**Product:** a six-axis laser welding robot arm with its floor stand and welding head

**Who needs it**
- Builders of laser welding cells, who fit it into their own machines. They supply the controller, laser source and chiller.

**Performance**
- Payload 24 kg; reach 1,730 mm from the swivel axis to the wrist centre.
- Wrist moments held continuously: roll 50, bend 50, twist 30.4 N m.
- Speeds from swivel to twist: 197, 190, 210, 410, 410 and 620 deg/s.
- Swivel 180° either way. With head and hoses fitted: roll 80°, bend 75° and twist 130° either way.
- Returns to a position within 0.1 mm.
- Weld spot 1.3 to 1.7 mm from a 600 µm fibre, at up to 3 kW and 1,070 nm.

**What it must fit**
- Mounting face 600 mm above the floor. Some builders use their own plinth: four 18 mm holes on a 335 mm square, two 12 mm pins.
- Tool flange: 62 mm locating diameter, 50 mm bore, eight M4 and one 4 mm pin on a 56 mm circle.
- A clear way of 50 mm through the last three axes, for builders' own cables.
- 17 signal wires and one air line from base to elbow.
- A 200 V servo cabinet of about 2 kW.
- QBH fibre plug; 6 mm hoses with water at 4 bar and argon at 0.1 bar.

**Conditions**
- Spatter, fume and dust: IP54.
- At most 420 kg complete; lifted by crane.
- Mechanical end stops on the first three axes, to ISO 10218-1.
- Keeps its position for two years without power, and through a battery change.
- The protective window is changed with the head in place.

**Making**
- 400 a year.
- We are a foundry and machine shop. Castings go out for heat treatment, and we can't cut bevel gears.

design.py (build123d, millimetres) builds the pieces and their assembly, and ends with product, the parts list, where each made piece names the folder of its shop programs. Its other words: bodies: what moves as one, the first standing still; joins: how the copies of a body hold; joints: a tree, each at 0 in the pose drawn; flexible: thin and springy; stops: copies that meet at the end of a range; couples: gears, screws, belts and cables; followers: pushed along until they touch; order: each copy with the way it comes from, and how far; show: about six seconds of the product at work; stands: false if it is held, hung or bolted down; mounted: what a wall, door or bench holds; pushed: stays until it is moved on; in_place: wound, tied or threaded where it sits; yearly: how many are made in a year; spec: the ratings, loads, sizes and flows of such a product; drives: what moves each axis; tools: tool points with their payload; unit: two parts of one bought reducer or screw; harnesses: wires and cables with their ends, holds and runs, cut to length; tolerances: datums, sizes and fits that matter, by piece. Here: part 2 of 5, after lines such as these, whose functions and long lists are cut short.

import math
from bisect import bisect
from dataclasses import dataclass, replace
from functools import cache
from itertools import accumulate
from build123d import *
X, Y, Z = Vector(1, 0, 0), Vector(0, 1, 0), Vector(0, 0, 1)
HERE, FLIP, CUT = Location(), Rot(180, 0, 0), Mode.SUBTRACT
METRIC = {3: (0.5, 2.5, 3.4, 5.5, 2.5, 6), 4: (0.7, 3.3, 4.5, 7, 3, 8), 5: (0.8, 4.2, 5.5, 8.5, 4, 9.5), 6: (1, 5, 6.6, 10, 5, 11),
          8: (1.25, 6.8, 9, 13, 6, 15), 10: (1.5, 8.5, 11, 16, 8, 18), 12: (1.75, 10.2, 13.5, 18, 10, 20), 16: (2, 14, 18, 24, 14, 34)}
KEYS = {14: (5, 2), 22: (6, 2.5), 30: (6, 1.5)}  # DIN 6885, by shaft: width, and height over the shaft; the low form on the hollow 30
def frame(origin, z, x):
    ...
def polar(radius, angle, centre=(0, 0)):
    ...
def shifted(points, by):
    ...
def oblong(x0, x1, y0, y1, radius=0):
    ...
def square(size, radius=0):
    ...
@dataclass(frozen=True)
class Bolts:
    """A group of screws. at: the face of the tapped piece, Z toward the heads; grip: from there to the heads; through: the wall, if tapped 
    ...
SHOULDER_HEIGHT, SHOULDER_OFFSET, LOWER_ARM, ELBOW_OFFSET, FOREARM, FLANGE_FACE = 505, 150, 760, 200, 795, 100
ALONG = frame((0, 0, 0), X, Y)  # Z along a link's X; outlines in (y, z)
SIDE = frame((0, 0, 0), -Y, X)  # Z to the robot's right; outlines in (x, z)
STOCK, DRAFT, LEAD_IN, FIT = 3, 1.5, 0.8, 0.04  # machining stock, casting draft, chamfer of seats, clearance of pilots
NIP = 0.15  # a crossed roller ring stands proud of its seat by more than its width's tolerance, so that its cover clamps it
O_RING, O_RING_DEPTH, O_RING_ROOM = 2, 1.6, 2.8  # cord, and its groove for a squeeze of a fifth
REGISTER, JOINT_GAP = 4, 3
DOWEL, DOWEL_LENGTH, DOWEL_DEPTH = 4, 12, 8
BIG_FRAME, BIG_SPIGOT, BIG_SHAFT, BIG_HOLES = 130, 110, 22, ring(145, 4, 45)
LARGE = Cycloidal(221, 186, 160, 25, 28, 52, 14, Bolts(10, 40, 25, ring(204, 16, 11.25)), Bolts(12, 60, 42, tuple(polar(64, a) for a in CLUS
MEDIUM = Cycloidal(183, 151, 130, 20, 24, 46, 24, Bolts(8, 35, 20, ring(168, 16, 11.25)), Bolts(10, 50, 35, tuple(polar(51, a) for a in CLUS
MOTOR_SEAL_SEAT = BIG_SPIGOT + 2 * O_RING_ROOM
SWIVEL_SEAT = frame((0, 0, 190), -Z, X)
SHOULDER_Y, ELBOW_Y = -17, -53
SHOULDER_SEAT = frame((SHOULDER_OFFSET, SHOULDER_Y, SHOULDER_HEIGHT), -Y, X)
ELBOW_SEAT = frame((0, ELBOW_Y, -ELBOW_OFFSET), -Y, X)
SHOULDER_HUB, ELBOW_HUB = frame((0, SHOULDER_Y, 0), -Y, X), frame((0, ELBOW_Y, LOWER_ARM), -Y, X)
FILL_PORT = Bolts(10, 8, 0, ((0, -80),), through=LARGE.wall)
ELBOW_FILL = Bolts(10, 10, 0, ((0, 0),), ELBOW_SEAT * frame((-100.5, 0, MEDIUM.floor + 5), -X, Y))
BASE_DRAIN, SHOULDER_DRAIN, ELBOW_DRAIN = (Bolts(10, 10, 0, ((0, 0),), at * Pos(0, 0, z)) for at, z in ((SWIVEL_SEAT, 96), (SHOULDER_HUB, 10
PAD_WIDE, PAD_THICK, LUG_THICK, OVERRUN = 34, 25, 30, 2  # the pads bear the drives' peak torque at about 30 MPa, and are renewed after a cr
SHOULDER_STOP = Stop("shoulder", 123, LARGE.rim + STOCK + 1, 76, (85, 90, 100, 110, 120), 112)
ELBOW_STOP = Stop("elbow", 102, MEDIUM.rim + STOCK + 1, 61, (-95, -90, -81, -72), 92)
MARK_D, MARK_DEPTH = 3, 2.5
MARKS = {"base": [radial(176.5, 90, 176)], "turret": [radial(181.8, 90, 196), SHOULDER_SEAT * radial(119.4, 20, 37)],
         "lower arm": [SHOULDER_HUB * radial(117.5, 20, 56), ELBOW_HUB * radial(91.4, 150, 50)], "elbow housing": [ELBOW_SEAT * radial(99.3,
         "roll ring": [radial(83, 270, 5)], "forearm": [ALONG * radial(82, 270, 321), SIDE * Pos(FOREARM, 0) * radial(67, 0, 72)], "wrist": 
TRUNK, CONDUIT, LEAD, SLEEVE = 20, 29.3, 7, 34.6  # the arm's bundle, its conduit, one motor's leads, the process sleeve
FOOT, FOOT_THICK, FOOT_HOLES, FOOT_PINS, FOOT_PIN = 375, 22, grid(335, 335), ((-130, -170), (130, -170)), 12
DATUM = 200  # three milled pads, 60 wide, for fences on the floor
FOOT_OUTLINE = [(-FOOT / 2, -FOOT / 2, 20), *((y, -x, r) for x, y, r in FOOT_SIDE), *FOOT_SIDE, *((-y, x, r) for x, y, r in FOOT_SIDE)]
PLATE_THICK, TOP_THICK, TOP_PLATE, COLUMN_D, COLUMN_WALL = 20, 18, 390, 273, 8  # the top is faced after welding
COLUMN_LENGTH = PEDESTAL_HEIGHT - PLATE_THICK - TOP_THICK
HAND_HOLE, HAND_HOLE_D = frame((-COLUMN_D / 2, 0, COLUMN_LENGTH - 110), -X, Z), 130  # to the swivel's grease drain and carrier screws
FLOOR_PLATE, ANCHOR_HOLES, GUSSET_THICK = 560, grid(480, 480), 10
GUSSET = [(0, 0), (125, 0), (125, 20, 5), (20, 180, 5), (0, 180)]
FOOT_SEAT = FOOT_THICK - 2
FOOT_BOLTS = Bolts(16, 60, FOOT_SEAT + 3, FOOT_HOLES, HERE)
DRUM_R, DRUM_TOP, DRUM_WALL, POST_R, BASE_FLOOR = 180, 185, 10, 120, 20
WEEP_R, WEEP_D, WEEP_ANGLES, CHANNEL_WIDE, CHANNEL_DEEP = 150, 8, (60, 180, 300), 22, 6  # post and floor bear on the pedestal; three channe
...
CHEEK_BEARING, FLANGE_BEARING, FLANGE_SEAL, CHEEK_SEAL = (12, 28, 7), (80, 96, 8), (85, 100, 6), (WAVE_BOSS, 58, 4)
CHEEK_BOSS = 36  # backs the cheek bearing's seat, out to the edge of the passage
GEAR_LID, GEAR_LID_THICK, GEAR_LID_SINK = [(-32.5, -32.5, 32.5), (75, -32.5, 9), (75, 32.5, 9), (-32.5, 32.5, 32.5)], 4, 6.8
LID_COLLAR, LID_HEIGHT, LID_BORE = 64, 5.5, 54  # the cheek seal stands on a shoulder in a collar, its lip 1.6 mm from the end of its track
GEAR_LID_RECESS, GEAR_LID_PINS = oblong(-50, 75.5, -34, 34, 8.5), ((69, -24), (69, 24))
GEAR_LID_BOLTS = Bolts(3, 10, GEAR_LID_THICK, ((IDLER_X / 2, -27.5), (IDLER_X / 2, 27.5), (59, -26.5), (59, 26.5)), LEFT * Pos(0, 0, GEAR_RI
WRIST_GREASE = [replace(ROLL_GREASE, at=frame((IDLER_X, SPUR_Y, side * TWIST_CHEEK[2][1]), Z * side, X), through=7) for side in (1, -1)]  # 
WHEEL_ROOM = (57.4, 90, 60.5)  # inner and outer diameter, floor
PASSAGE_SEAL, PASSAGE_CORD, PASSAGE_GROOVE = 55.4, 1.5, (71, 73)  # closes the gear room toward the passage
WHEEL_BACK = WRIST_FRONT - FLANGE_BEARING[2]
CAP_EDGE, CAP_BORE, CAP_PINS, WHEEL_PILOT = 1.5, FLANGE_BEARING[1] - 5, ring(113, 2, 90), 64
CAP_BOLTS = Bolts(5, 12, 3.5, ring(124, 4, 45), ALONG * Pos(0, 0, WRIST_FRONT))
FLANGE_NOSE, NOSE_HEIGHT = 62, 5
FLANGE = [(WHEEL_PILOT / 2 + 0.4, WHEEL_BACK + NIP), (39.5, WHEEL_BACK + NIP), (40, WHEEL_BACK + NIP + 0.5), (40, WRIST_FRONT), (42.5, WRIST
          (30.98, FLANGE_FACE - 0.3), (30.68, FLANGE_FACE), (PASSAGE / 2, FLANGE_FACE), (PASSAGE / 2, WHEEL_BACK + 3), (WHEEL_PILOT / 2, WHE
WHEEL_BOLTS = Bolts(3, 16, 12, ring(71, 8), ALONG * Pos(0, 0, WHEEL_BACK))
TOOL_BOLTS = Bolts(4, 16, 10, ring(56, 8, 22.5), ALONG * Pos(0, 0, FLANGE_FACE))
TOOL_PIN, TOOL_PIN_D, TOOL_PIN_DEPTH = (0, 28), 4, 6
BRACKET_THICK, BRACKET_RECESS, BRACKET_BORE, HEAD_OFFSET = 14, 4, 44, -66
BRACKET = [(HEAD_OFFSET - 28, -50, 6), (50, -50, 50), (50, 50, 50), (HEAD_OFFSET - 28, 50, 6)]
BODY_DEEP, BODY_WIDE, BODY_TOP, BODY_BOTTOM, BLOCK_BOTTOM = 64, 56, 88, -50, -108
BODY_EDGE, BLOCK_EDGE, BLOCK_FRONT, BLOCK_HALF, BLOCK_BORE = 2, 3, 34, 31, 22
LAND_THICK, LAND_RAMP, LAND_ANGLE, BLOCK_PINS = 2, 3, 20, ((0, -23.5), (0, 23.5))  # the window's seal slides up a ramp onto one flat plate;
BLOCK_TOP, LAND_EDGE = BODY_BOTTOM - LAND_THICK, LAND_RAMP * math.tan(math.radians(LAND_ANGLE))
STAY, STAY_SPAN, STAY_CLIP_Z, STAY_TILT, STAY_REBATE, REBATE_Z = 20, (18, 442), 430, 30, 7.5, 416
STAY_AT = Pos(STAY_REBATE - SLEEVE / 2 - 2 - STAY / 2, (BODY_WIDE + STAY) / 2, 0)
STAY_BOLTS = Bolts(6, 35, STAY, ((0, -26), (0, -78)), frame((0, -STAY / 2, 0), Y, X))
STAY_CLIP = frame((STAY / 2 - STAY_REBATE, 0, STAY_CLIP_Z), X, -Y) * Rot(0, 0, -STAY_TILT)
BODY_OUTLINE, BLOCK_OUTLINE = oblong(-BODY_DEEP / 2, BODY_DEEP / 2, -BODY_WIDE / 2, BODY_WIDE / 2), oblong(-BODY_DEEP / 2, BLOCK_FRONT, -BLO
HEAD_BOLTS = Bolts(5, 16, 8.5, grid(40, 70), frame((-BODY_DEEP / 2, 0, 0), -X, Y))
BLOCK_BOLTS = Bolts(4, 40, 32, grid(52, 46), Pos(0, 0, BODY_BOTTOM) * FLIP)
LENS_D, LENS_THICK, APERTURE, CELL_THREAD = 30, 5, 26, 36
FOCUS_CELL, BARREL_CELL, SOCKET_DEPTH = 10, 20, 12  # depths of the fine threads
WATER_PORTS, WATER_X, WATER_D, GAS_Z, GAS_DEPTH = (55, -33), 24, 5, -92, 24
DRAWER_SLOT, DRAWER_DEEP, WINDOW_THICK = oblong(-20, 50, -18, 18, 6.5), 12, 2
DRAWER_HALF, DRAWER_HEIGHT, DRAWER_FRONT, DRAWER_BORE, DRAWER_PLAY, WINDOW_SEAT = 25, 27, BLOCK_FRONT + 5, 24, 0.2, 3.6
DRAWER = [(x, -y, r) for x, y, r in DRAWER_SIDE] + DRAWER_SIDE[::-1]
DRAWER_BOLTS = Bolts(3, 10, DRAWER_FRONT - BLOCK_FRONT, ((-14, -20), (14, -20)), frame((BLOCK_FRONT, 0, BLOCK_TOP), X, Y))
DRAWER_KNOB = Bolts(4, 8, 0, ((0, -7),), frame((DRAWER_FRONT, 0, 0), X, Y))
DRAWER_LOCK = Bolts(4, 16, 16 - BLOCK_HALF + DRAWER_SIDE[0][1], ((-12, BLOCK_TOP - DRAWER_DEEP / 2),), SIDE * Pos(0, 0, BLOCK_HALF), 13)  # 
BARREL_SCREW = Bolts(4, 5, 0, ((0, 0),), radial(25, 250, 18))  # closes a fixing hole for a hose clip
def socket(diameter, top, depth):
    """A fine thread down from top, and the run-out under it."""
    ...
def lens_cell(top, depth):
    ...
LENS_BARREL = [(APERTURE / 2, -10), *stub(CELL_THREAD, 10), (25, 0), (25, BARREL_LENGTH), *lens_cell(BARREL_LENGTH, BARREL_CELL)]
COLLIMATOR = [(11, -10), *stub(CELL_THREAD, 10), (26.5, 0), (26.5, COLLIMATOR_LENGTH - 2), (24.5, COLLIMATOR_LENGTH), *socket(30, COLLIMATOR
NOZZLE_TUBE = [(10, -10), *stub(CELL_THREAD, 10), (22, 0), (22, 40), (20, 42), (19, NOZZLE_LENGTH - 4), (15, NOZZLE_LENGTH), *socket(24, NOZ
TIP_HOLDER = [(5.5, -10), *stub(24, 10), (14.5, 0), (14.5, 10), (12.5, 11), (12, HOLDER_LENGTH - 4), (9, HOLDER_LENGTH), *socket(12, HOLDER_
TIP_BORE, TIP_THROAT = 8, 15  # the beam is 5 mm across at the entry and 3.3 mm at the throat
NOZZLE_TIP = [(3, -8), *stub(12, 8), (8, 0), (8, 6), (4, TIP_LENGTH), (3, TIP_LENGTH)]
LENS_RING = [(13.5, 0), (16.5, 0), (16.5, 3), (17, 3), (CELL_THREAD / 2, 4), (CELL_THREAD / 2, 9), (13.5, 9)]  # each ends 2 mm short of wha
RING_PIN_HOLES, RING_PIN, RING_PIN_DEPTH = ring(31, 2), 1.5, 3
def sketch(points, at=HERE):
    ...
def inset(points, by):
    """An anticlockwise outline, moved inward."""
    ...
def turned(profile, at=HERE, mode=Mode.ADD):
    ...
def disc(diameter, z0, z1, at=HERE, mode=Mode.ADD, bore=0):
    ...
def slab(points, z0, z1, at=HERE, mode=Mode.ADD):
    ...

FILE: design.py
def drafted(points, z0, z1, at=HERE, edge=0, draft=DRAFT):
    """A cast pad that narrows from z0 to z1, with its far edge rounded."""
    with BuildPart() as pad:
        loft([sketch(points, Pos(0, 0, z0)), sketch(inset(points, abs(z1 - z0) * math.tan(math.radians(draft))), Pos(0, 0, z1))], ruled=True)
        if edge:
            fillet(pad.edges().group_by(Axis.Z)[-1 if z1 > z0 else 0], edge)
    return pad.part.moved(at)


def revolved(profile, at=HERE):
    with BuildPart() as core:
        turned(profile, at)
    return core.part


def holes(diameter, points, z0, z1, at=HERE):
    add([Solid.make_cylinder(diameter / 2, z1 - z0).moved(at * Pos(x, y, z0)) for x, y in points], mode=CUT)


def drill_point(diameter, depth):
    return [(diameter / 2, -depth), (0, -depth - diameter / 2 * math.tan(math.radians(20)))]


def drilled(diameter, points, depth, at=HERE):
    hole = revolved([(0, 0), (diameter / 2, 0), *drill_point(diameter, depth)])
    add([hole.moved(at * Pos(x, y)) for x, y in points], mode=CUT)


def reamed(diameter, points, depth, at):
    drilled(diameter - 0.2, points, depth + 1, at)
    holes(diameter, points, -depth, 0, at)


def marked(link):
    for at in MARKS[link]:
        turned([(0, 1), (MARK_D / 2, 1), (MARK_D / 2, -MARK_DEPTH), (0, -MARK_DEPTH - 0.3 * MARK_D)], at, CUT)


def tapped(*groups):
    for bolts in groups:
        r, core = bolts.size / 2, METRIC[bolts.size][1]
        hole = revolved([(0, 0), (r, 0), (r, -bolts.thread), (core / 2, -bolts.thread), *drill_point(core, bolts.drilled)])
        add([hole.moved(bolts.at * Pos(x, y)) for x, y in bolts.points], mode=CUT)


def cleared(bolts, sunk=0):
    """Clearance holes in the clamped piece, and counterbores that reach so far over the heads' seats."""
    holes(METRIC[bolts.size][2], bolts.points, 0, bolts.grip, bolts.at)
    if sunk:
        holes(METRIC[bolts.size][5], bolts.points, bolts.grip, bolts.grip + sunk, bolts.at)


def seat(diameter, depth, at, lead=LEAD_IN, boss=0):
    """A bored seat under the face at, with its lead-in."""
    r = diameter / 2
    turned([(boss / 2, -depth), (r, -depth), (r, -lead), (r + lead, 0), (boss / 2, 0)], at, CUT)


def roof(at, reach=260, depth=30):
    """Gives the stock on a face (Z out of the metal) its draft both ways from the parting, which runs along Y."""
    drop = reach * math.tan(math.radians(1.2))
    slab([(0, 0), (reach, -drop), (reach, depth), (-reach, depth), (-reach, -drop)], -reach, reach, at * Rot(90, 0, 0), CUT)


def section(x, y0, y1, z0, z1, fullness):
    """A superellipse across X, widest at the parting z = 0, from which both halves lean in by the draft."""
    y, half, edges = (y0 + y1) / 2, (y1 - y0) / 2, []
    for high in (z1, z0):
        lean = math.tan(math.radians(DRAFT)) * abs(high)
        turns = [k * math.pi / 400 for k in range(401)]
        rise = [abs(math.sin(t)) ** (2 / fullness) if 0 < k < 400 else 0 for k, t in enumerate(turns)]
        fine = [(x, y + (half - lean * r) * math.copysign(abs(math.cos(t)) ** (2 / fullness), math.cos(t)), high * r) for t, r in zip(turns, rise)]
        run = [0, *accumulate(math.dist(a, b) for a, b in zip(fine, fine[1:]))]
        marks = [(bisect(run, s := run[-1] * k / 12) - 1, s) for k in range(1, 12)]
        points = [Vector(fine[0]), *(Vector(fine[i]) + (Vector(fine[i + 1]) - Vector(fine[i])) * ((s - run[i]) / (run[i + 1] - run[i])) for i, s in marks), Vector(fine[-1])]
        ends = [Vector(0, -lean, sense * high).normalized() * (run[-1] / 12) for sense in (1, -1)]
        edges.append(Edge.make_spline(points, ends, parameters=list(range(13)), scale=False))
    return Wire(edges)


def flowing(rows, at, count=22):
    """A smooth solid through rows, lofted at even steps on curves that never overshoot them."""
    steps = [math.hypot(b[0] - a[0], max(abs(v - u) for u, v in zip(a[1:5], b[1:5]))) for a, b in zip(rows, rows[1:])]
    rates = [[(v - u) / h for u, v in zip(a, b)] for a, b, h in zip(rows, rows[1:], steps)]
    slopes = [rates[0], *([2 * p * q / (p + q) if p * q > 0 else 0 for p, q in zip(a, b)] for a, b in zip(rates, rates[1:])), rates[-1]]
    wires = []
    for i in range(count):
        s, k = i * sum(steps) / (count - 1), 0
        while k < len(steps) - 1 and s > steps[k]:
            s, k = s - steps[k], k + 1
        t, h = s / steps[k], steps[k]
        row = [(1 + 2 * t) * (1 - t) ** 2 * a + t * (1 - t) ** 2 * h * p + t * t * (3 - 2 * t) * b + t * t * (t - 1) * h * q for a, b, p, q in zip(rows[k], rows[k + 1], slopes[k], slopes[k + 1])]
        wires.append(section(*row).moved(at))
    return Solid.make_loft(wires)


def tooth_gap(module, teeth, backlash):
    """The gap between two involute teeth of 20 degrees, about +X."""
    pitch, angle = module * teeth / 2, math.radians(20)
    base, root, tip = pitch * math.cos(angle), pitch - 1.25 * module, pitch + 1.2 * module

    def flank(r, side):
        pressure = math.acos(min(base / r, 1))
        half = (math.pi * module / 2 + backlash) / (2 * pitch) + math.tan(pressure) - pressure - math.tan(angle) + angle
        return Vector(r * math.cos(half), side * r * math.sin(half))

    start = max(base, root + 0.1)
    edges = [Edge.make_line(flank(r, -1), flank(r, 1)) for r in (root, tip)]
    for side in (-1, 1):
        edges += [Edge.make_line(flank(root, side), flank(start, side)), Edge.make_spline([flank(start + (tip - start) * k / 5, side) for k in range(6)])]
    return Face(Wire(edges))


def spur_teeth(width):
    gap = Solid.extrude(tooth_gap(SPUR_MODULE, SPUR_TEETH, SPUR_BACKLASH), Z * width)
    with PolarLocations(0, SPUR_TEETH):
        add(gap, mode=CUT)


def bevel(teeth, mate, bore, backlash, back):
    """A straight bevel gear with its apex at the origin. back: its profile from the heel round to the bore."""
    cone, length = math.atan2(teeth, mate), BEVEL_MODULE * math.hypot(teeth, mate) / 2
    along, up, toe = Vector(math.sin(cone), 0, math.cos(cone)), Vector(math.cos(cone), 0, -math.sin(cone)), 1 - BEVEL_FACE / length
    tip, root = along * length + up * BEVEL_MODULE, along * length - up * 1.6 * BEVEL_MODULE
    turned([(bore / 2, root.Z * toe), *((p.X, p.Z) for p in (root * toe, tip * toe, tip, root)), *back])
    ends = []
    for share in (toe - 0.01, 1.02):
        module, virtual = BEVEL_MODULE * share, teeth / math.cos(cone)
        ends.append(tooth_gap(module, virtual, backlash / 2 * share).outer_wire().moved(frame(along * length * share - up * (module * virtual / 2), along, up)))
    with PolarLocations(0, teeth):
        add(Solid.make_loft(ends, ruled=True), mode=CUT)


def key(shaft, z0, z1, mode=Mode.ADD):
    """A DIN 6885 key on +X of its shaft, or the keyway for it. The key is one piece with its shaft"""
    width, proud = KEYS[shaft]
    half, top = (width / 2, proud + 0.3) if mode == CUT else (width / 2 - 0.01, proud)
    slab(oblong(shaft / 2 - 2, shaft / 2 + top, -half, half), z0, z1, mode=mode)


def reducer_room(unit, at, behind):
    """The core of a reducer's seat; behind: its profile on the motor's side."""
    r = unit.flange / 2 + 1 - STOCK
    return revolved([*behind, (BIG_SPIGOT / 2 - STOCK, unit.floor), (unit.pilot / 2 - STOCK, unit.floor, 4), (unit.pilot / 2 - STOCK, STOCK), (r, STOCK, 3),
                     (r, unit.rim + STOCK), (r - 2, unit.rim + 35), (0, unit.rim + 38)], at)


def reducer_seat(unit, at):
    """What a housing has for a cycloidal reducer and its motor: recess, two pilots in line, the seat of the motor's O-ring, two bolt circles."""
    disc(unit.flange + 2, 0, unit.rim + 1, at, CUT)
    seat(unit.pilot, unit.pilot_depth, at)
    disc(BIG_SPIGOT, unit.motor - 1, unit.floor + 1, at, CUT)
    disc(MOTOR_SEAL_SEAT, unit.motor - 1, unit.motor + O_RING_DEPTH, at, CUT)
    tapped(unit.case_bolts.on(at), unit.motor_bolts.on(at * Pos(0, 0, unit.motor) * FLIP))


def fill_port(at):
    return FILL_PORT.on(at * Pos(0, 0, LARGE.motor) * FLIP * Rot(0, 0, 180))


def carrier_seat(unit, at, port, boss=0):
    """What a link has for a reducer's carrier: register, counterbored bolt holes and the grease drain."""
    seat(unit.carrier, REGISTER, at * Pos(0, 0, unit.out - REGISTER) * FLIP, boss=boss)
    cleared(unit.carrier_bolts.on(at * Pos(0, 0, unit.out)), 30)
    grease_port(port, 70)


def grease_port(port, depth):
    holes(METRIC[port.size][1], port.points, -depth, 0, port.at)
    holes(port.size, port.points, -port.thread, 2, port.at)


def stop_lugs(stop, at, foot):
    """A housing's two lugs as cast. Their draft runs from the parting; they are kept from the level foot upward."""
    parting = at.position.Y
    with BuildPart() as lugs:
        for turn, side in stop.ends:
            outline = oblong(stop.inner - 32, stop.outer, *sorted((side * (PAD_THICK - STOCK), side * (PAD_THICK + LUG_THICK))), 4)
            add(drafted(inset(outline, (parting - stop.top) * math.tan(math.radians(DRAFT))), parting, stop.top, turn))
        turned([(0, stop.floor - 2), (stop.inner, stop.floor - 2), (stop.inner + 1, stop.top + 1), (0, stop.top + 1)], mode=CUT)
        disc(4 * stop.outer, foot - 60, foot, mode=CUT)
    return lugs.part.moved(at)


def pad_seats(stop, at):
    for turn, side in stop.ends:
        slab(oblong(stop.inner - 8, stop.outer + 8, *sorted((side * 10, side * PAD_THICK))), stop.floor, stop.top + 1, at * turn, CUT)
    tapped(*stop.bolts(at))


def stop_sector(stop, at):
    with BuildPart() as sector:
        slab([*(polar(stop.outer - 1, a) for a in stop.sector), *(polar(stop.inner - 20, a) for a in stop.sector[::1 - len(stop.sector)])], stop.floor, stop.root)
        roof(Pos(0, 0, stop.floor + 2) * FLIP)
    return sector.part.moved(at)


def clip_bolt(at, wall=15):
    return Bolts(6, 12, 2, ((0, 0),), at, wall)


def plate(outline, thick, *rounds, windows=()):
    """A flat sheet piece. rounds: (diameter, points)."""
    with BuildPart() as sheet:
        slab(outline, 0, thick)
        for window in windows:
            slab(window, 0, thick, mode=CUT)
        for diameter, points in rounds:
            holes(diameter, points, 0, thick)
    return sheet.part


# ================================================================ pedestal and base
def make_floor_plate():
    return plate(square(FLOOR_PLATE, 20), PLATE_THICK, (22, ANCHOR_HOLES), (200, [(0, 0)]))


def make_top_plate():
    return plate(square(TOP_PLATE, 12), TOP_THICK, (18, FOOT_HOLES), (200, [(0, 0)]), (FOOT_PIN, FOOT_PINS))


def make_column():
    with BuildPart() as column:
        disc(COLUMN_D, 0, COLUMN_LENGTH, bore=COLUMN_D - 2 * COLUMN_WALL)
        disc(HAND_HOLE_D, -40, 1, HAND_HOLE, CUT)
    return column.part


def make_gusset():
    return plate(GUSSET, GUSSET_THICK)


@cache
def base_skin():
    with BuildPart() as skin:
        add(drafted(FOOT_OUTLINE, -STOCK, FOOT_THICK, edge=3))
        turned([(0, -STOCK), (DRUM_R + 4, -STOCK), (DRUM_R + 4, FOOT_THICK - 1), (DRUM_R, FOOT_THICK + 3, 6), (DRUM_R - 4, DRUM_TOP + STOCK), (0, DRUM_TOP + STOCK)])
        add(drafted(oblong(BOX_FRONT - 30, -120, -NECK_HALF, NECK_HALF, 16), -STOCK, BOX_TOP - 8, edge=10))
        add(drafted(oblong(BOX_BACK - 5.5, BOX_FRONT, -BOX_HALF - 1, BOX_HALF + 1, 9), -STOCK, BOX_TOP, edge=4, draft=1.1))
        turned([(0, -17), (18, -17), (17, STOCK), (0, STOCK)], DOG)
        for at in DOG_SEATS:
            add(drafted(DOG_EAR, -STOCK - DOG.position.Z, DRUM_TOP - DOG.position.Z - 0.5, at, edge=2))
    return skin.part


@cache
def base_cores():
    inside = DRUM_R - DRUM_WALL
    with BuildPart() as loop_room:
        turned([(POST_R + 2, BASE_FLOOR, 6), (inside, BASE_FLOOR, 12), (inside - 5, DRUM_TOP + 35), (0, DRUM_TOP + 35), (0, POST_TOP + STOCK), (POST_R, POST_TOP + STOCK)])
        slab(NECK, BOX_FRONT - 20, -135, ALONG)
        slab(oblong(-128, 128, BOX_FLOOR, BOX_TOP - BOX_FLOOR, 8), BOX_BACK - 20, BOX_FRONT - 13, ALONG)
        add(drafted(oblong(BOX_BACK - 50, BOX_BACK - STOCK, -136, 136, 8), -STOCK, BOX_TOP - 10, draft=1.1))
    ceiling = POST_TOP - REGISTER - LARGE.carrier_bolts.grip - 2
    with BuildPart() as hollow:
        turned([(0, -35), (inside - 4, -35), (inside - 2, -STOCK), (POST_R - 12, -STOCK), (POST_R - 16, ceiling, 14), (0, ceiling)])
        for angle in WEEP_ANGLES:
            add(drafted(oblong(POST_R - 30, WEEP_R + CHANNEL_WIDE / 2, -CHANNEL_WIDE / 2, CHANNEL_WIDE / 2, 10), -STOCK, CHANNEL_DEEP, Rot(0, 0, angle), edge=3, draft=5))
    return loop_room.part, hollow.part


def make_base():
    with BuildPart() as base:
        add(base_skin())
        add(base_cores(), mode=CUT)
        slab(oblong(BOX_BACK, DATUM, -DATUM, DATUM), 0, DRUM_TOP, mode=Mode.INTERSECT)
        disc(2 * POST_R + 20, POST_TOP, DRUM_TOP, mode=CUT)
        carrier_seat(LARGE, SWIVEL_SEAT, BASE_DRAIN)
        cleared(replace(FOOT_BOLTS, grip=FOOT_SEAT), 5)
        holes(FOOT_PIN, FOOT_PINS, 0, FOOT_THICK + 1)
        holes(WEEP_D, WEEP_HOLES, 0, BASE_FLOOR)
        holes(6, [tuple(BASE_CLIP.position)[:2]], 0, BASE_FLOOR)
        disc(40, 0, 2 * STOCK, DOG, CUT)
        disc(DOG_PIVOT, -PIVOT_DEPTH, 0, DOG, CUT)
        for at, bolts in zip(DOG_SEATS, DOG_PAD_BOLTS):
            for x in (-10, EAR_LENGTH):
                slab(oblong(x, x + 10, -EAR_HALF, EAR_HALF), EAR_FLOOR, 30, at, CUT)
            cleared(bolts)
        marked("base")
        tapped(PANEL_BOLTS, EARTH_SCREW, DOG_SCREW)
    return base.part


def make_swivel_dog():
    return plate(DOG_OUTLINE, DOG_THICK, (DOG_BORE, [(0, 0)]))


def make_connector_plate():
    cutouts = [shifted(oblong(-17.5, 17.5, 9 - pitch / 2, pitch / 2 - 9, 2), c) for c, pitch in zip(MAIN_SOCKETS, SOCKET_PITCHES)]
    return plate(PANEL_OUTLINE, PANEL_THICK, (5.5, PANEL_BOLTS.points), (AIR_HOLE, [AIR_INLET]), (USER_HOLE, [USER_SOCKET]), (5, [EARTH_STUD]),
                 (4, SOCKET_BOLTS.points + SPARE_BOLTS.points + BATTERY_BOLTS.points), (3, shifted(USER_BOLTS.points, USER_SOCKET)),
                 windows=[*cutouts, SPARE_WINDOW, BATTERY_WINDOW])


def make_bulkhead():
    """Closed-cell foam, slit from below up to the eye for the harness."""
    (left, *rest), r = inset(NECK, -BULKHEAD_SQUEEZE), TRUNK / 2 - 1
    half = [(0.2, left[1] - BULKHEAD_EYE[1]), (0.2, -r), (r, -r, r - 0.5), (r, r, r - 0.5)]
    return plate([left, *shifted([(-x, *more) for x, *more in half] + half[::-1], BULKHEAD_EYE), *rest], BULKHEAD_THICK)


def make_spare_lid():
    return plate(SPARE_LID, HATCH_THICK, (4.5, SPARE_BOLTS.points))


def make_battery_lid():
    return plate(BATTERY_LID, HATCH_THICK, (4.5, BATTERY_BOLTS.points), (STANDOFF_D, shifted(BOARD_HOLES, BOARD_AT)), (3, shifted(HOLDER_BOLTS.points, CELL_AT)))


def make_battery_board():
    return plate(oblong(-BOARD_SIZE[0] / 2, BOARD_SIZE[0] / 2, -BOARD_SIZE[1] / 2, BOARD_SIZE[1] / 2), BOARD_THICK, (3.2, BOARD_HOLES))


# ================================================================ turret
UPRIGHT = frame((0, 0, 0), Y, Z)

@cache
def turret_skin():
    with BuildPart() as collar:
        disc(2 * COLLAR_R, -20, LARGE.rim + 8, SWIVEL_SEAT)
        roof(SWIVEL_SEAT * Pos(0, 0, LARGE.rim + 5) * Rot(0, 0, 90))
    with BuildPart() as skin:
        add(flowing(TURRET_ROWS, UPRIGHT))
        roof(frame((0, 0, TURRET_UNDER - 6), -Z, Y))
        turned([(0, LARGE.rim + STOCK), (SWEEP_R, LARGE.rim + STOCK, 8), (SWEEP_R + 6, 190), (0, 190)], SHOULDER_SEAT, CUT)
        turned(CHEEK, SHOULDER_SEAT)
        add(stop_lugs(SHOULDER_STOP, SHOULDER_SEAT, SHOULDER_Y))
        add(collar.part)
        add(drafted(inset(CABLE_BOX, -5), 0, CABLE_BOX_Y + STOCK, SIDE, draft=1.1))
        add(drafted(inset(RIM_LUG, -2), -150, -RIM_LUG_Y, SIDE, edge=4))
        loft([sketch(outline, SIDE * Pos(0, 0, -y)) for y, outline in RIM_GUSSET.items()], ruled=True)
        add(drafted(FRONT_RIB, 0, FRONT_RIB_Y, SIDE, edge=2))
        for side in (-1, 1):
            add(drafted(oblong(-EYE_BOSS / 2 - 2, EYE_BOSS / 2 + 2, MOTOR_FACE_R + 6, EYE_SEAT + STOCK, 4), 0, side * EYE_BOSS / 2, SIDE * Pos(SHOULDER_OFFSET, SHOULDER_HEIGHT), edge=2))
            add(drafted(FRONT_LUG, 0, FRONT_LUG_HALF * side, SIDE, edge=3))
            add(drafted(oblong(YOKE_PAD.position.X - 4, -150, 262, 308, 6), 0, 50 * side, SIDE, edge=3))
    return skin.part


@cache
def turret_cores():
    with BuildPart() as room:
        add(flowing(TURRET_ROOM, UPRIGHT, 14))
        turned([(0, LARGE.rim - 12), (SWEEP_R + 13, LARGE.rim - 12, 14), (SWEEP_R + 19, 200), (0, 200)], SHOULDER_SEAT, CUT)
        turned([(0, LARGE.motor - STOCK), (114, LARGE.motor - STOCK, 10), (120, 0), (0, 0)], SWIVEL_SEAT, CUT)
        loft([sketch(outline, Pos(0, 0, z)) for z, outline in NECK_ROOM.items()], ruled=True)
        for side in MOTOR_WELL_Y:
            add(drafted(MOTOR_WELL, 0, -side, SIDE, edge=14))
        add(stop_lugs(SHOULDER_STOP, SHOULDER_SEAT, 20) & drafted(inset(MOTOR_WELL, -4), 0, 90, SIDE), mode=CUT)  # the rear lug reaches into the well
        add(drafted(inset(CABLE_BOX, 11), 122, CABLE_BOX_Y + 35, SIDE, draft=1.1))
        add(reducer_room(LARGE, SWIVEL_SEAT, [(0, LARGE.motor - 10), (BIG_SPIGOT / 2 - STOCK, LARGE.motor - 10)]))
    return room.part, reducer_room(LARGE, SHOULDER_SEAT, [(0, LARGE.motor - 60), (MOTOR_FACE_R, LARGE.motor - 60), (MOTOR_FACE_R + 2, LARGE.motor - STOCK), (BIG_SPIGOT / 2 - STOCK, LARGE.motor - STOCK)])


def make_turret():
    with BuildPart() as turret:
        add(turret_skin())
        add(turret_cores(), mode=CUT)
        disc(420, 130, TURRET_UNDER, mode=CUT, bore=2 * COLLAR_R + 4)
        disc(2 * COLLAR_R + 10, LARGE.rim, LARGE.rim + 10, SWIVEL_SEAT, CUT)
        disc(2 * MOTOR_FACE_R, LARGE.motor - 8, LARGE.motor, SWIVEL_SEAT, CUT)
        disc(2 * SHOULDER_STOP.inner - 2, LARGE.rim, LARGE.rim + 10, SHOULDER_SEAT, CUT)
        disc(2 * MOTOR_FACE_R, LARGE.motor - 80, LARGE.motor, SHOULDER_SEAT, CUT)
        for at in (SWIVEL_SEAT, SHOULDER_SEAT):
            reducer_seat(LARGE, at)
            tapped(fill_port(at))
        slab(inset(CABLE_BOX, -10), 0, 10, CABLE_LID, CUT)
        slab(oblong(-60, 60, 250, 320), 0, 10, YOKE_PAD, CUT)
        disc(2 * EYE_BOSS, 0, 10, CHEEK_SCREW.at, CUT)
        disc(GLAND_HOLE + 14, 0, 10, Pos(*CONDUIT_FOOT), CUT)
        disc(GLAND_HOLE, -20, 0, Pos(*CONDUIT_FOOT), CUT)
        with BuildSketch(Plane.XY.offset(TURRET_UNDER)):
            SlotArc(Edge.make_line(*FLOOR_SLOT), FLOOR_SLOT_WIDTH)
        extrude(amount=17, mode=CUT)
        holes(FOOT_PIN, [LUG_PIN], 210, 246)
        disc(STOP_PIN_HOLE, 0, STOP_PIN_LENGTH, STOP_PIN_AT, CUT)
        pad_seats(SHOULDER_STOP, SHOULDER_SEAT)
        marked("turret")
        tapped(CABLE_LID_BOLTS, YOKE_BOLTS, CHEEK_SCREW, clip_bolt(TURRET_CLIP))
    return turret.part


def make_cable_lid():
    return plate(CABLE_BOX, LID_THICK, (5.5, CABLE_LID_BOLTS.points))


def make_transport_yoke():
    return plate(YOKE, YOKE_THICK, (13.5, YOKE_BOLTS.points), (22, YOKE_EYES))


# ================================================================ lower arm
LENGTHWISE = frame((0, 0, 0), X, Z)
ARM_HUBS = ((LARGE, SHOULDER_HUB, LOWER_HUB, SHOULDER_DRAIN), (MEDIUM, ELBOW_HUB, UPPER_HUB, ELBOW_DRAIN))


@cache
def lower_arm_skin():
    with BuildPart() as skin:
        for unit, at, profile, _ in ARM_HUBS:
            turned(profile, at)
            roof(at * Pos(0, 0, unit.out - REGISTER - 5) * FLIP, 160)
        add(flowing(ARM_ROWS, LENGTHWISE))
        add([stop_sector(SHOULDER_STOP, SHOULDER_HUB), stop_sector(ELBOW_STOP, ELBOW_HUB)])
        half = HOOD_SPAN[1] - HOOD_MID + HOOD_ROOM
        for bolts in HOOD_BOLTS:
            slab(oblong(-half, half, 0, 24, 10), -80, 80, bolts.at * ALONG, CUT)
        for side in (-1, 1):
            add(drafted(oblong(-ARM_FLAT, 22 - ARM_FLAT, HOOD_MID - 15, HOOD_MID + 15, 4), 0, SADDLE_X + side * (SADDLE_SPAN / 2 + 8), ALONG))
    return skin.part


@cache
def lower_arm_cores():
    with BuildPart() as room:
        add(flowing(ARM_ROOM, LENGTHWISE, 16))
        for x, z in ARM_WINDOWS:
            turned([(0, 100), (ARM_WINDOW_D / 2, 101), (ARM_WINDOW_D / 2, 170), (0, 170)], SIDE * Pos(x, z))
    return room.part, revolved(HUB_DISH, SHOULDER_HUB)


def make_lower_arm():
    with BuildPart() as arm:
        add(lower_arm_skin())
        add(lower_arm_cores(), mode=CUT)
        for unit, at, _, drain in ARM_HUBS:
            disc(unit.flange + 30, unit.rim - 10, unit.out - REGISTER, at, CUT, DRAIN_BOSS)
            carrier_seat(unit, at, drain, DRAIN_BOSS)
        marked("lower arm")
        tapped(*HOOD_BOLTS, SADDLE_BOLTS)
    return arm.part


def make_conduit_hood():
    outer = HOOD_BEND + LID_THICK
    with BuildPart() as hood:
        slab([(HOOD_BACK, -HOOD_IN), (HOOD_BACK - LID_THICK, -HOOD_IN), (HOOD_BACK - LID_THICK, -HOOD_OUT, outer), (HOOD_FRONT + LID_THICK, -HOOD_OUT, outer), (HOOD_FRONT + LID_THICK, -HOOD_IN),
              (HOOD_FRONT, -HOOD_IN), (HOOD_FRONT, LID_THICK - HOOD_OUT, HOOD_BEND), (HOOD_BACK, LID_THICK - HOOD_OUT, HOOD_BEND)], *HOOD_SPAN)
        for bolts in HOOD_BOLTS:
            holes(HOOD_HOLE, bolts.points, 0, LID_THICK, bolts.at)
        for slot in TIE_SLOTS:
            slab(slot, -LID_THICK, 0, SIDE * Pos(SADDLE_X, HOOD_MID + TIE_AT, HOOD_OUT), CUT)
    return hood.part


# ================================================================ elbow
@cache
def elbow_skin():
    with BuildPart() as skin:
        disc(2 * BARREL_R, BARREL_BACK - 6, BARREL_FRONT + 6, ALONG)
        roof(ALONG * Pos(0, 0, BARREL_FRONT + 4), 100)
        roof(ALONG * Pos(0, 0, BARREL_BACK - 4) * FLIP, 100)
        turned(BARREL_BEAD, ALONG)
        add(drafted(ELBOW_WEB, 0, WEB_RIGHT, SIDE, edge=7))
        add(drafted(ELBOW_WEB, 0, -WEB_LEFT, SIDE, edge=4))
        turned(ELBOW_DRUM, ELBOW_SEAT)
        loft([sketch(ELBOW_BOX_ROOT, SIDE), sketch(ELBOW_BOX, BOX_COVER * Pos(0, 0, STOCK))], ruled=True)
        add(stop_lugs(ELBOW_STOP, ELBOW_SEAT, ELBOW_Y))
        add(drafted(WEB_OVAL, WEB_RIGHT + 1, WEB_RIGHT - 2.5, WEB_OVAL_AT, draft=30), mode=CUT)
        add(drafted(USER_OUTLINE, -12, STOCK, USER_PLATE))
        cable_notches(HERE, -1)
    return skin.part


@cache
def elbow_cores():
    with BuildPart() as room:
        slab(WEB_ROOM, 10 - WEB_LEFT, WEB_RIGHT - 10, SIDE)
        disc(202, -100, 20, ELBOW_SEAT, CUT)
        loft([sketch(inset(outline, 10), SIDE * Pos(0, 0, y)) for outline, y in ((ELBOW_BOX_ROOT, 20), (ELBOW_BOX, ELBOW_BOX_Y - 30))], ruled=True)
        add(drafted(inset(ELBOW_BOX, 10), ELBOW_BOX_Y - 30, ELBOW_BOX_Y + 35, SIDE, draft=1.2))
        slab(inset(USER_OUTLINE, 12), -92, -10, USER_PLATE)
        add(drafted(inset(USER_OUTLINE, 12), -10, 30, USER_PLATE))
        disc(2 * BARREL_R - 2, BARREL_BACK, BARREL_FRONT, ALONG, CUT)
        turned(BARREL_ROOM, ALONG)
        for window in BARREL_WINDOWS:
            slab(window, 30, 100, SIDE)
    well, neck, bore = MEDIUM.motor - STOCK, BIG_SPIGOT / 2 - STOCK, MEDIUM.pilot / 2 - STOCK  # the flange's recess is cast solid, to feed the drum
    return room.part, revolved([(0, -125), (90, -125), (92, -91), (90, well, 3), (neck, well), (neck, MEDIUM.floor), (bore, MEDIUM.floor, 4), (bore, MEDIUM.rim + STOCK),
                                (bore - 2, MEDIUM.rim + 35), (0, MEDIUM.rim + 38)], ELBOW_SEAT)


def make_elbow_housing():
    back, front = ALONG * Pos(0, 0, BARREL_BACK) * FLIP, ALONG * Pos(0, 0, BARREL_FRONT)
    with BuildPart() as housing:
        add(elbow_skin())
        add(elbow_cores(), mode=CUT)
        disc(2 * ELBOW_STOP.inner - 2, MEDIUM.rim, MEDIUM.rim + 10, ELBOW_SEAT, CUT)
        disc(ELBOW_MOTOR_FACE, MEDIUM.motor - 10, MEDIUM.motor, ELBOW_SEAT, CUT)
        reducer_seat(MEDIUM, ELBOW_SEAT)
        for face in (back, front):
            disc(2 * BARREL_R + 4, 0, 10, face, CUT)
        disc(ROLL_FLANGE + 2, BARREL_BACK, ROLL_SEAT, ALONG, CUT)
        disc(ROLL_PILOT, ROLL_SEAT, ROLL_SEAT + 24, ALONG, CUT)
        disc(RING_PILOT, -2.5, 0, front, CUT)
        seat(ROLL_BEARING[1], ROLL_BEARING[2] + ROLL_FLOAT - 2.5, front * Pos(0, 0, -2.5))
        disc(ROLL_SHOULDER_D, -28, 0, front, CUT)
        slab(inset(ELBOW_BOX, -10), 0, 10, BOX_COVER, CUT)
        slab(inset(USER_OUTLINE, -1), 0, 10, USER_PLATE, CUT)
        pad_seats(ELBOW_STOP, ELBOW_SEAT)
        marked("elbow housing")
        tapped(ROLL_CASE_BOLTS, ROLL_RING_BOLTS, GEAR_CASE_BOLTS, BOX_COVER_BOLTS, USER_PLATE_BOLTS, SLEEVE_BOLTS)
        grease_port(ELBOW_FILL, 34)
    return housing.part


def cable_notches(at, side, mode=CUT):
    """Half in the cable box and half in its cover: the seats of the two grommets."""
    for entry, r in ((CONDUIT_ENTRY, GLAND_HOLE / 2), (LEAD_ENTRY, LEAD_HOLE / 2)):
        slab([(-side * r, -r, r), (side * 8, -r), (side * 8, r), (-side * r, r, r)], -20, 6, at * entry, mode)


@cache
def box_cover_skin():
    with BuildPart() as skin:
        add(drafted(inset(ELBOW_BOX, -0.5), -STOCK, BOX_COVER_DEPTH, edge=9, draft=8))
    return skin.part


@cache
def box_cover_cores():
    with BuildPart() as room:
        add(drafted([(x, y, 14) for x, y, _ in inset(ELBOW_BOX, 11)], -STOCK, BOX_COVER_DEPTH - 6, edge=5, draft=6))
        for point in BOX_COVER_BOLTS.points:
            turned(SCALLOP_BOSS, Pos(*point), CUT)
        add(drafted([(x, y, 14) for x, y, _ in inset(ELBOW_BOX, 11)], -STOCK, -30, draft=6))
        cable_notches(BOX_COVER.inverse(), 1, Mode.ADD)
    return (room.part & (box_cover_skin() + drafted(inset(ELBOW_BOX, -0.5), -STOCK, -30)),)


def make_box_cover():
    with BuildPart() as cover:
        add(box_cover_skin())
        add(box_cover_cores(), mode=CUT)
        slab(inset(ELBOW_BOX, -10), -10, 0, mode=CUT)
        holes(5.5, BOX_COVER_BOLTS.points, 0, BOX_COVER_BOLTS.grip)
        holes(SCALLOP_D, BOX_COVER_BOLTS.points, BOX_COVER_BOLTS.grip, BOX_COVER_DEPTH)
    return cover.part


def make_user_plate():
    return plate(USER_OUTLINE, PANEL_THICK, (4.5, USER_PLATE_BOLTS.points), (USER_HOLE, [ELBOW_SOCKET]), (AIR_HOLE, [ELBOW_AIR]), (LEAD_HOLE, [ELBOW_GROMMET]),
                 (3, shifted(USER_BOLTS.points, ELBOW_SOCKET)))


@cache
def gear_case_skin():
    with BuildPart() as skin:
        disc(2 * BARREL_R + 3, CASE_FLANGE - 1, BARREL_BACK + 9, ALONG)
        roof(ALONG * Pos(0, 0, CASE_FLANGE) * FLIP, 100)
        roof(ALONG * Pos(0, 0, BARREL_BACK + 8), 100)
        turned(GEAR_CASE, ALONG)
        roof(ALONG * Pos(0, 0, CASE_BACK - 4) * FLIP, 100)
        add(drafted(oblong(ROLL_APEX - 35, ROLL_APEX + 46, -36, 36, 8), 0, ROLL_PAD_Y + STOCK, SIDE))
    return skin.part


@cache
def gear_case_cores():
    with BuildPart() as room:
        turned(GEAR_CASE_ROOM, ALONG)
        turned([(0, 20), (23, 20), (21, ROLL_PAD_Y + 30), (0, ROLL_PAD_Y + 30)], ROLL_PINION)
    return (room.part,)


def make_gear_case():
    pilot = ROLL_FLANGE + 2 - FIT
    with BuildPart() as case:
        add(gear_case_skin())
        add(gear_case_cores(), mode=CUT)
        turned([(0, BARREL_BACK + 3), (pilot / 2 - 0.5, BARREL_BACK + 3), (pilot / 2, BARREL_BACK + 2.5), (pilot / 2, BARREL_BACK), (95, BARREL_BACK), (95, 150), (0, 150)], ALONG, CUT)
        disc(140, CASE_BACK - 10, CASE_BACK, ALONG, CUT)
        seat(TUBE_SEAL[1], TUBE_SEAL[2] + 1, ALONG * Pos(0, 0, CASE_BACK) * FLIP)
        slab(oblong(ROLL_APEX - 50, ROLL_APEX + 32, -50, 50), ROLL_PAD_Y, ROLL_PAD_Y + 10, SIDE, CUT)
        seat(SMALL_SPIGOT, PINION_BORE, ROLL_MOTOR_BOLTS.at)
        tapped(ROLL_MOTOR_BOLTS)
        for port in (ROLL_GREASE, ROLL_VENT):
            grease_port(port, 14)
        cleared(GEAR_CASE_BOLTS, 10)
    return case.part


def make_roll_shaft():
    with BuildPart() as shaft:
        turned(ROLL_SHAFT)
        cleared(ROLL_SHAFT_BOLTS.on(Pos(0, 0, ROLL_OUT)))
        holes(DRIVER_HOLE, ROLL_SHAFT_BOLTS.points, ROLL_BEARING_X - 5, SHAFT_END)
        holes(WIRE_WAY, [(0, WIRE_WAY_R)], ROLL_BEARING_X - 5, SHAFT_END)
        tapped(FOREARM_BOLTS.on(Pos(0, 0, SHAFT_END)))
    return shaft.part


def make_roll_ring():
    with BuildPart() as clamp:
        turned(ROLL_RING)
        cleared(ROLL_RING_BOLTS.on(HERE), 10)
        marked("roll ring")
    return clamp.part


def make_seal_sleeve():
    return revolved(SEAL_SLEEVE)


def make_wheel_shim():
    with BuildPart() as shim:
        disc(WHEEL_FLANGE, 0, WHEEL_SHIM, bore=WHEEL_SPIGOT + 0.5)
        cleared(ROLL_GEAR_BOLTS.on(HERE))
    return shim.part


def make_guard_tube():
    return revolved(GUARD_TUBE)


# ================================================================ forearm
WIRE_WAY_AT = Pos(SHAFT_END, 0, WIRE_WAY_R) * Rot(0, -WIRE_WAY_SLOPE, 0) * ALONG * FLIP


@cache
def forearm_skin():
    with BuildPart() as skin:
        for side in (-1, 1):
            add(drafted(inset(FORE_OUTLINE, -2), 0, side * (FORE_HALF + STOCK), SIDE, draft=1.1))
        turned(FORE_HUB, ALONG)
        for side in (-1, 1):
            add(drafted(inset(FORE_OUTLINE, FORE_RIM - 0.5), side * (FORE_HALF + STOCK), side * BELT_FLOOR, SIDE, edge=3, draft=2), mode=CUT)
    return skin.part


@cache
def forearm_cores():
    wall, end = FOREARM_WALL + 2, FOREARM + PRONG_R + 30
    with BuildPart() as fork:
        slab([(wall, -46, 4), (430, -FORK_HALF, 200), (end, -FORK_HALF), (end, FORK_HALF), (430, FORK_HALF, 200), (wall, 46, 4)], -100, 140)
        with BuildPart(mode=CUT):
            slab([(wall - 5, TUNNEL_TOP), (563, TUNNEL_TOP, 20), (660, 100), (720, 100), (720, 150), (wall - 5, 150)], -FORE_HALF, FORE_HALF, SIDE)
            slab([(600, 62), (720, 66), (720, 150), (600, 150)], -FORE_HALF, FORE_HALF, SIDE)
            with BuildSketch():
                with Locations((FORK_ROOT + 115, 0)):
                    Ellipse(115, FORK_HALF + 2)
            extrude(amount=160, mode=CUT)
        for at in PRONG_SEAT.values():
            turned([(0, PRONG_BOSS_Y - DRIVE_SEAT), (PRONG_BOSS_R, PRONG_BOSS_Y - DRIVE_SEAT, 2), (PRONG_BOSS_R + 1, 0), (0, 0)], at, CUT)
    with BuildPart() as room:
        slab(MOTOR_ROOM, -PRONG_BOSS_Y, PRONG_BOSS_Y, SIDE)
        for at in MOTOR_SEAT.values():
            add(drafted(inset(MOTOR_WINDOW, STOCK), -12, 30, at))
            add(drafted(oblong(-44, 20, -24, 24, 8), 12 - 2 * DRIVE_SEAT, -30 - 2 * DRIVE_SEAT, at))  # a hand reaches the plugs from the far side
    return fork.part, room.part


def make_forearm():
    spigot = FORE_SPIGOT / 2
    with BuildPart() as forearm:
        add(forearm_skin())
        add(forearm_cores(), mode=CUT)
        turned([(0, BARREL_FRONT), (spigot - LEAD_IN, BARREL_FRONT), (spigot, BARREL_FRONT + LEAD_IN), (spigot, FORE_BACK), (150, FORE_BACK), (150, 290), (0, 290)], ALONG, CUT)
        seat(ROLL_BEARING[0] + FIT, SHAFT_END - BARREL_FRONT, ALONG * Pos(0, 0, BARREL_FRONT) * FLIP, 0.4)
        seat(FORE_BORE, FOREARM_WALL + 4 - SHAFT_END, FOREARM_BOLTS.at * FLIP)
        disc(HEAD_SEAT_D, FOREARM_WALL, FOREARM_WALL + 6, ALONG, CUT)
        cleared(FOREARM_BOLTS)
        disc(WIRE_WAY, -46, 3, WIRE_WAY_AT, CUT)
        marked("forearm")
        tapped(FORE_FIXINGS)
        for side, covers in zip((-1, 1), COVER_BOLTS):
            slab(oblong(300, 900, -140, 140), 0, 10, covers.at, CUT)
            slab(PLATE_RECESS, 0, 25, MOTOR_SEAT[side], CUT)
            slab(MOTOR_WINDOW, -11, 0, MOTOR_SEAT[side], CUT)
            disc(WAVE_FLANGE + 1, 0, 25, PRONG_SEAT[side], CUT)
            seat(WAVE_PILOT, 10, PRONG_SEAT[side], 0.5)
            tapped(covers, MOTOR_PLATE_BOLTS.on(MOTOR_SEAT[side]), WAVE_CASE_BOLTS.on(PRONG_SEAT[side]))
    return forearm.part


def make_forearm_cover():
    return plate(FORE_OUTLINE, COVER_THICK, (4.5, COVER_SCREWS))


def make_motor_plate():
    slots = [oblong(x - 4.25, x + 4.25, y - 2.25, y + 2.25, 2.25) for x, y in MOTOR_PLATE_BOLTS.points]  # the motor slides to tension its belt
    return plate(MOTOR_PLATE, MOTOR_PLATE_THICK, (SMALL_SPIGOT + 0.4, [(0, 0)]), (4, SMALL_HOLES), windows=slots)

PULLEY_GROOVE = oblong(PULLEY_D / 2 - GROOVE_DEPTH, PULLEY_D / 2 + 6, -GROOVE_D / 2, GROOVE_D / 2, GROOVE_D / 2)
PULLEY_SCREW = frame((0, SMALL_SHAFT / 2, 6.5), Y, X)


def make_pulley():
    with BuildPart() as pulley:
        turned(PULLEY)
        with PolarLocations(0, PULLEY_TEETH):
            add(Solid.extrude(sketch(PULLEY_GROOVE, Pos(0, 0, 1)), Z * PULLEY_WIDTH), mode=CUT)
        key(SMALL_SHAFT, 0, PULLEY_WIDTH, CUT)
        disc(3, -2, 15, PULLEY_SCREW, CUT)
    return pulley.part


# ================================================================ wrist
@cache
def wrist_skin():
    with BuildPart() as skin:
        slab(WRIST_RING, WRIST_BACK - 1, WRIST_FRONT + 5, ALONG)
        roof(frame((WRIST_FRONT + 4, 0, 0), X, Z), 80)
        roof(frame((WRIST_BACK, 0, 0), -X, Z), 80)
        for side in (-1, 1):
            roof(frame((WRIST_BACK, side * (WRIST_SIZE / 2 - 0.05), 0), Y * side, Z), 80)
        turned([(0, WRIST_BACK - 7), (48, WRIST_BACK - 5.5, 4), (54, WRIST_BACK + 3), (0, WRIST_BACK + 3)], ALONG)
        roof(frame((WRIST_BACK - 5.4, 0, 0), -X, Z), 80)
        for outline, side, outer in ((BEND_CHEEK, -1, BEND_FACE + 3.5), (TWIST_CHEEK, 1, GEAR_RIM + 3.5)):
            with BuildPart():
                slab(outline, 0, -side * (outer + 1), SIDE)
                roof(frame((0, side * outer, 0), Y * side, Z), 90)
                roof(frame((0, side * CHEEK_INSIDE, 0), -Y * side, Z), 90, 50)
        with BuildPart():
            turned([(0, CHEEK_INSIDE - 2), (CHEEK_BOSS / 2 - 2, CHEEK_INSIDE - 2), (CHEEK_BOSS / 2 + 2, CHEEK_INSIDE + 2), (0, CHEEK_INSIDE + 2)], LEFT)
            roof(frame((0, PASSAGE / 2, 0), -Y, Z), 90)
    return skin.part


@cache
def wrist_cores():
    return (revolved([(0, 25), (PASSAGE / 2 - STOCK, 26), (PASSAGE / 2 - STOCK, 119), (0, 120)], ALONG),)


def make_wrist_frame():
    front = ALONG * Pos(0, 0, WRIST_FRONT - NIP)
    with BuildPart() as wrist:
        add(wrist_skin())
        add(wrist_cores(), mode=CUT)
        disc(200, 0, 10, front, CUT)
        disc(PASSAGE, WRIST_BACK - 9, WRIST_FRONT, ALONG, CUT)
        seat(FLANGE_BEARING[1], FLANGE_BEARING[2] - NIP, front, 0.5)
        disc(WHEEL_ROOM[1], WHEEL_BACK - 1, WRIST_FRONT, ALONG, CUT)
        disc(WHEEL_ROOM[1], WHEEL_ROOM[2], WRIST_FRONT, ALONG, CUT, WHEEL_ROOM[0])
        for x, y in BEND_STEPS:
            slab(oblong(-60, x, -60, 60), y, 70, SIDE, CUT)
        seat(WAVE_BOSS, BEND_OUT - BEND_BOSS_END + 0.5, SIDE * Pos(0, 0, BEND_FACE))
        cleared(BEND_BOLTS, 10)
        slab(GEAR_LID_RECESS, GEAR_RIM, 70, LEFT, CUT)
        disc(GEAR_ROOM_D, SPUR_Y - 6, GEAR_RIM, LEFT, CUT)
        disc(GEAR_ROOM_D, GEAR_FLOOR, GEAR_RIM, IDLER, CUT)
        seat(CHEEK_BEARING[1], CHEEK_BEARING[2] + 1, LEFT * Pos(0, 0, SPUR_Y - 6), 0.5)  # this bearing floats; the bend reducer locates the wrist
        disc(CUP_SEAT, CHEEK_INSIDE - 3, GEAR_FLOOR, IDLER, CUT)
        disc(WHEEL_ROOM[0] + 1, *PASSAGE_GROOVE, ALONG, CUT, PASSAGE_SEAL)
        reamed(DOWEL, GEAR_LID_PINS, DOWEL_DEPTH, GEAR_LID_BOLTS.at)
        reamed(DOWEL, CAP_PINS, DOWEL_DEPTH, CAP_BOLTS.at)
        marked("wrist")
        tapped(CAP_BOLTS, GEAR_LID_BOLTS, *WRIST_GREASE)
    return wrist.part


def make_gear_lid():
    with BuildPart() as lid:
        add(plate(GEAR_LID, GEAR_LID_THICK, (LID_BORE, [(0, 0)]), (CUP_SEAT, [(IDLER_X, 0)]), (DOWEL, GEAR_LID_PINS)))
        disc(LID_COLLAR, GEAR_LID_THICK, LID_HEIGHT)
        seat(CHEEK_SEAL[1], CHEEK_SEAL[2], Pos(0, 0, LID_HEIGHT), 0.3)
        with Locations(*[(x, y, LID_HEIGHT) for x, y in GEAR_LID_BOLTS.points]):
            CounterSinkHole(METRIC[3][2] / 2, GEAR_LID_SINK / 2 + LID_HEIGHT - GEAR_LID_THICK, counter_sink_angle=90)
    return lid.part


def make_wrist_cap():
    with BuildPart() as cap:
        slab(WRIST_RING, 0, CAP_THICK)
        chamfer(cap.edges().group_by(Axis.Z)[-1], CAP_EDGE)
        disc(CAP_BORE, 0, CAP_THICK, mode=CUT)
        seat(FLANGE_SEAL[1], FLANGE_SEAL[2] + 0.5, Pos(0, 0, CAP_THICK), 0.5)
        cleared(CAP_BOLTS.on(HERE), 10)
        holes(DOWEL, CAP_PINS, 0, CAP_THICK)
    return cap.part


def make_flange():
    with BuildPart() as flange:
        turned(FLANGE)
        cleared(WHEEL_BOLTS.on(Pos(0, 0, WHEEL_BACK)), 10)
        tapped(TOOL_BOLTS.on(Pos(0, 0, FLANGE_FACE)))
        reamed(TOOL_PIN_D, [TOOL_PIN], TOOL_PIN_DEPTH, Pos(0, 0, FLANGE_FACE))
    return flange.part


def make_drive_spur():
    ends = [tooth_gap(SPUR_MODULE, SPUR_TEETH, SPUR_BACKLASH + 2 * (TOOTH_LEAD - z * math.tan(math.radians(TOOTH_LEAD_ANGLE)))).outer_wire().moved(Pos(0.01, 0, z)) for z in (0, 1)]
    with BuildPart() as gear:
        turned(DRIVE_SPUR)
        spur_teeth(SPUR_WIDTH)
        with PolarLocations(0, SPUR_TEETH):
            add(Solid.make_loft(ends, ruled=True), mode=CUT)
        cleared(SPUR_BOLTS.on(Pos(0, 0, SPUR_WIDTH) * FLIP), SPUR_WIDTH - SPUR_BOLTS.grip)
        holes(SCISSOR_PIN, SCISSOR_PINS[:1], 0, SPUR_WIDTH)
    return gear.part


def make_scissor_spur():
    with BuildPart() as gear:
        turned(SCISSOR_SPUR)
        spur_teeth(SCISSOR_WIDTH)
        seat(SCISSOR_PIN_ROOM, SCISSOR_WIDTH, Pos(*SCISSOR_PINS[0], SCISSOR_WIDTH), SCISSOR_PIN_LEAD)
        holes(SCISSOR_PIN, SCISSOR_PINS[1:], 0, SCISSOR_WIDTH)
    return gear.part


def make_scissor_spring():
    with BuildPart() as spring:
        with BuildSketch(Plane.XZ):
            with Locations((SPRING_R, SPRING_THICK / 2)):
                Rectangle(SPRING_WIDE, SPRING_THICK)
        revolve(axis=Axis.Z, revolution_arc=SPRING_ARC)
        holes(SCISSOR_PIN, SPRING_NOTCHES, 0, SPRING_THICK)
    return spring.part


def make_spring_keeper():
    return revolved(SPRING_KEEPER)


def make_idler_axle():
    with BuildPart() as axle:
        turned(IDLER_AXLE)
        tapped(AXLE_SCREW)
    return axle.part


def make_idler_cap():
    return revolved(IDLER_CAP)


@cache
def make_axle_cup():
    return revolved(AXLE_CUP)


def make_idler_spur():
    with BuildPart() as gear:
        turned(IDLER_SPUR)
        spur_teeth(IDLER_WIDTH)
        key(IDLER_HUB, 0, IDLER_WIDTH, CUT)
    return gear.part


# ================================================================ welding head
WATER_FITTINGS = Bolts(6, 4, 0, tuple((0, z) for z in WATER_PORTS), frame((BODY_DEEP / 2, 0, 0), X, Y))
WATER_PLUGS = [Bolts(6, 6, -0.5, ((WATER_X, 0),), at, kind="ISO4026") for at in (BLOCK_BOLTS.at, Pos(0, 0, BODY_TOP))]
GAS_FITTING = Bolts(6, 4, 0, ((0, GAS_Z),), SIDE * Pos(0, 0, BLOCK_HALF))


def make_head_bracket():
    with BuildPart() as bracket:
        slab(BRACKET, -BRACKET_RECESS, BRACKET_THICK - BRACKET_RECESS)
        seat(FLANGE_NOSE, BRACKET_RECESS, Pos(0, 0, -BRACKET_RECESS) * FLIP, 0.5)
        disc(BRACKET_BORE, 0, BRACKET_THICK, mode=CUT)
        cleared(TOOL_BOLTS.on(HERE))
        holes(TOOL_PIN_D + 0.1, [TOOL_PIN], 0, BRACKET_THICK)
        cleared(HEAD_BOLTS.on(Pos(HEAD_OFFSET, 0, BRACKET_THICK - BRACKET_RECESS) * FLIP), 10)
    return bracket.part


def make_head_body():
    with BuildPart() as body:
        slab(BODY_OUTLINE, BODY_BOTTOM, BODY_TOP)
        chamfer(body.edges().filter_by(Axis.Z), BODY_EDGE)
        disc(APERTURE, BODY_BOTTOM, BODY_TOP, mode=CUT)
        turned([(0, BODY_TOP), *socket(CELL_THREAD, BODY_TOP, SOCKET_DEPTH), (0, BODY_TOP - SOCKET_DEPTH - 3)], mode=CUT)
        turned([(0, 0), *lens_cell(0, FOCUS_CELL), (0, -FOCUS_CELL - 6)], BLOCK_BOLTS.at, CUT)
        holes(WATER_D, [(WATER_X, 0)], BODY_BOTTOM, BODY_TOP)
        reamed(DOWEL, BLOCK_PINS, DOWEL_DEPTH - LAND_THICK, BLOCK_BOLTS.at)
        tapped(HEAD_BOLTS, BLOCK_BOLTS, WATER_FITTINGS, *WATER_PLUGS, STAY_BOLTS.on(STAY_AT * STAY_BOLTS.at))
    return body.part


def seal_plate_blank():
    return plate(BLOCK_OUTLINE, LAND_THICK, (DRAWER_BORE, [(0, 0)]), (4.5, BLOCK_BOLTS.points + BLOCK_PINS))


def make_seal_plate():
    with BuildPart() as land:
        add(seal_plate_blank())
        slab([(BLOCK_FRONT - LAND_RAMP, 0), (BLOCK_FRONT, 0), (BLOCK_FRONT, LAND_EDGE)], -BLOCK_HALF, BLOCK_HALF, SIDE, CUT)
    return land.part


def make_sleeve_stay():
    with BuildPart() as stay:
        slab(square(STAY), *STAY_SPAN)
        slab(oblong(STAY / 2 - STAY_REBATE, STAY, -STAY, STAY), REBATE_Z, STAY_SPAN[1], mode=CUT)
        cleared(STAY_BOLTS)
        tapped(clip_bolt(STAY_CLIP, STAY - STAY_REBATE))
    return stay.part


def make_window_block():
    with BuildPart() as block:
        slab(BLOCK_OUTLINE, BLOCK_BOTTOM, BLOCK_TOP)
        chamfer(block.edges().group_by(Axis.Z)[0], BLOCK_EDGE)
        disc(BLOCK_BORE, BLOCK_BOTTOM, BLOCK_TOP, mode=CUT)
        turned([(0, 0), *socket(CELL_THREAD, 0, SOCKET_DEPTH), (0, -SOCKET_DEPTH - 3)], Pos(0, 0, BLOCK_BOTTOM) * FLIP, CUT)
        slab(DRAWER_SLOT, BLOCK_TOP - DRAWER_DEEP, BLOCK_TOP, mode=CUT)
        reamed(DOWEL, BLOCK_PINS, DOWEL_DEPTH - LAND_THICK, Pos(0, 0, BLOCK_TOP))
        cleared(BLOCK_BOLTS, 30)
        drilled(WATER_D, GAS_FITTING.points, GAS_DEPTH, GAS_FITTING.at)
        tapped(DRAWER_BOLTS, GAS_FITTING, DRAWER_LOCK)
    return block.part


def make_window_drawer():
    with BuildPart() as drawer:
        slab(DRAWER, -DRAWER_DEEP, -DRAWER_PLAY)
        slab(oblong(BLOCK_FRONT, DRAWER_FRONT, -DRAWER_HALF, DRAWER_HALF), -DRAWER_HEIGHT, -DRAWER_DEEP)
        disc(DRAWER_BORE, -DRAWER_DEEP, 0, mode=CUT)
        disc(LENS_D + 0.2, -WINDOW_SEAT, 0, mode=CUT)
        cleared(DRAWER_BOLTS.on(Pos(0, 0, -BLOCK_TOP) * DRAWER_BOLTS.at))
        tapped(DRAWER_KNOB)
    return drawer.part


def make_lens_barrel():
    with BuildPart() as barrel:
        turned(LENS_BARREL)
        tapped(BARREL_SCREW)
    return barrel.part


def make_collimator():
    return revolved(COLLIMATOR)


def make_nozzle_tube():
    return revolved(NOZZLE_TUBE)


def make_tip_holder():
    return revolved(TIP_HOLDER)


def make_nozzle_tip():
    with BuildPart() as tip:
        turned(NOZZLE_TIP)
        drilled(TIP_BORE, [(0, 0)], TIP_THROAT - NOZZLE_TIP[0][1], Pos(0, 0, NOZZLE_TIP[0][1]) * FLIP)
    return tip.part


def make_lens_ring():
    with BuildPart() as lock:
        turned(LENS_RING)
        drilled(RING_PIN, RING_PIN_HOLES, RING_PIN_DEPTH, Pos(0, 0, LENS_RING[-1][1]))
    return lock.part
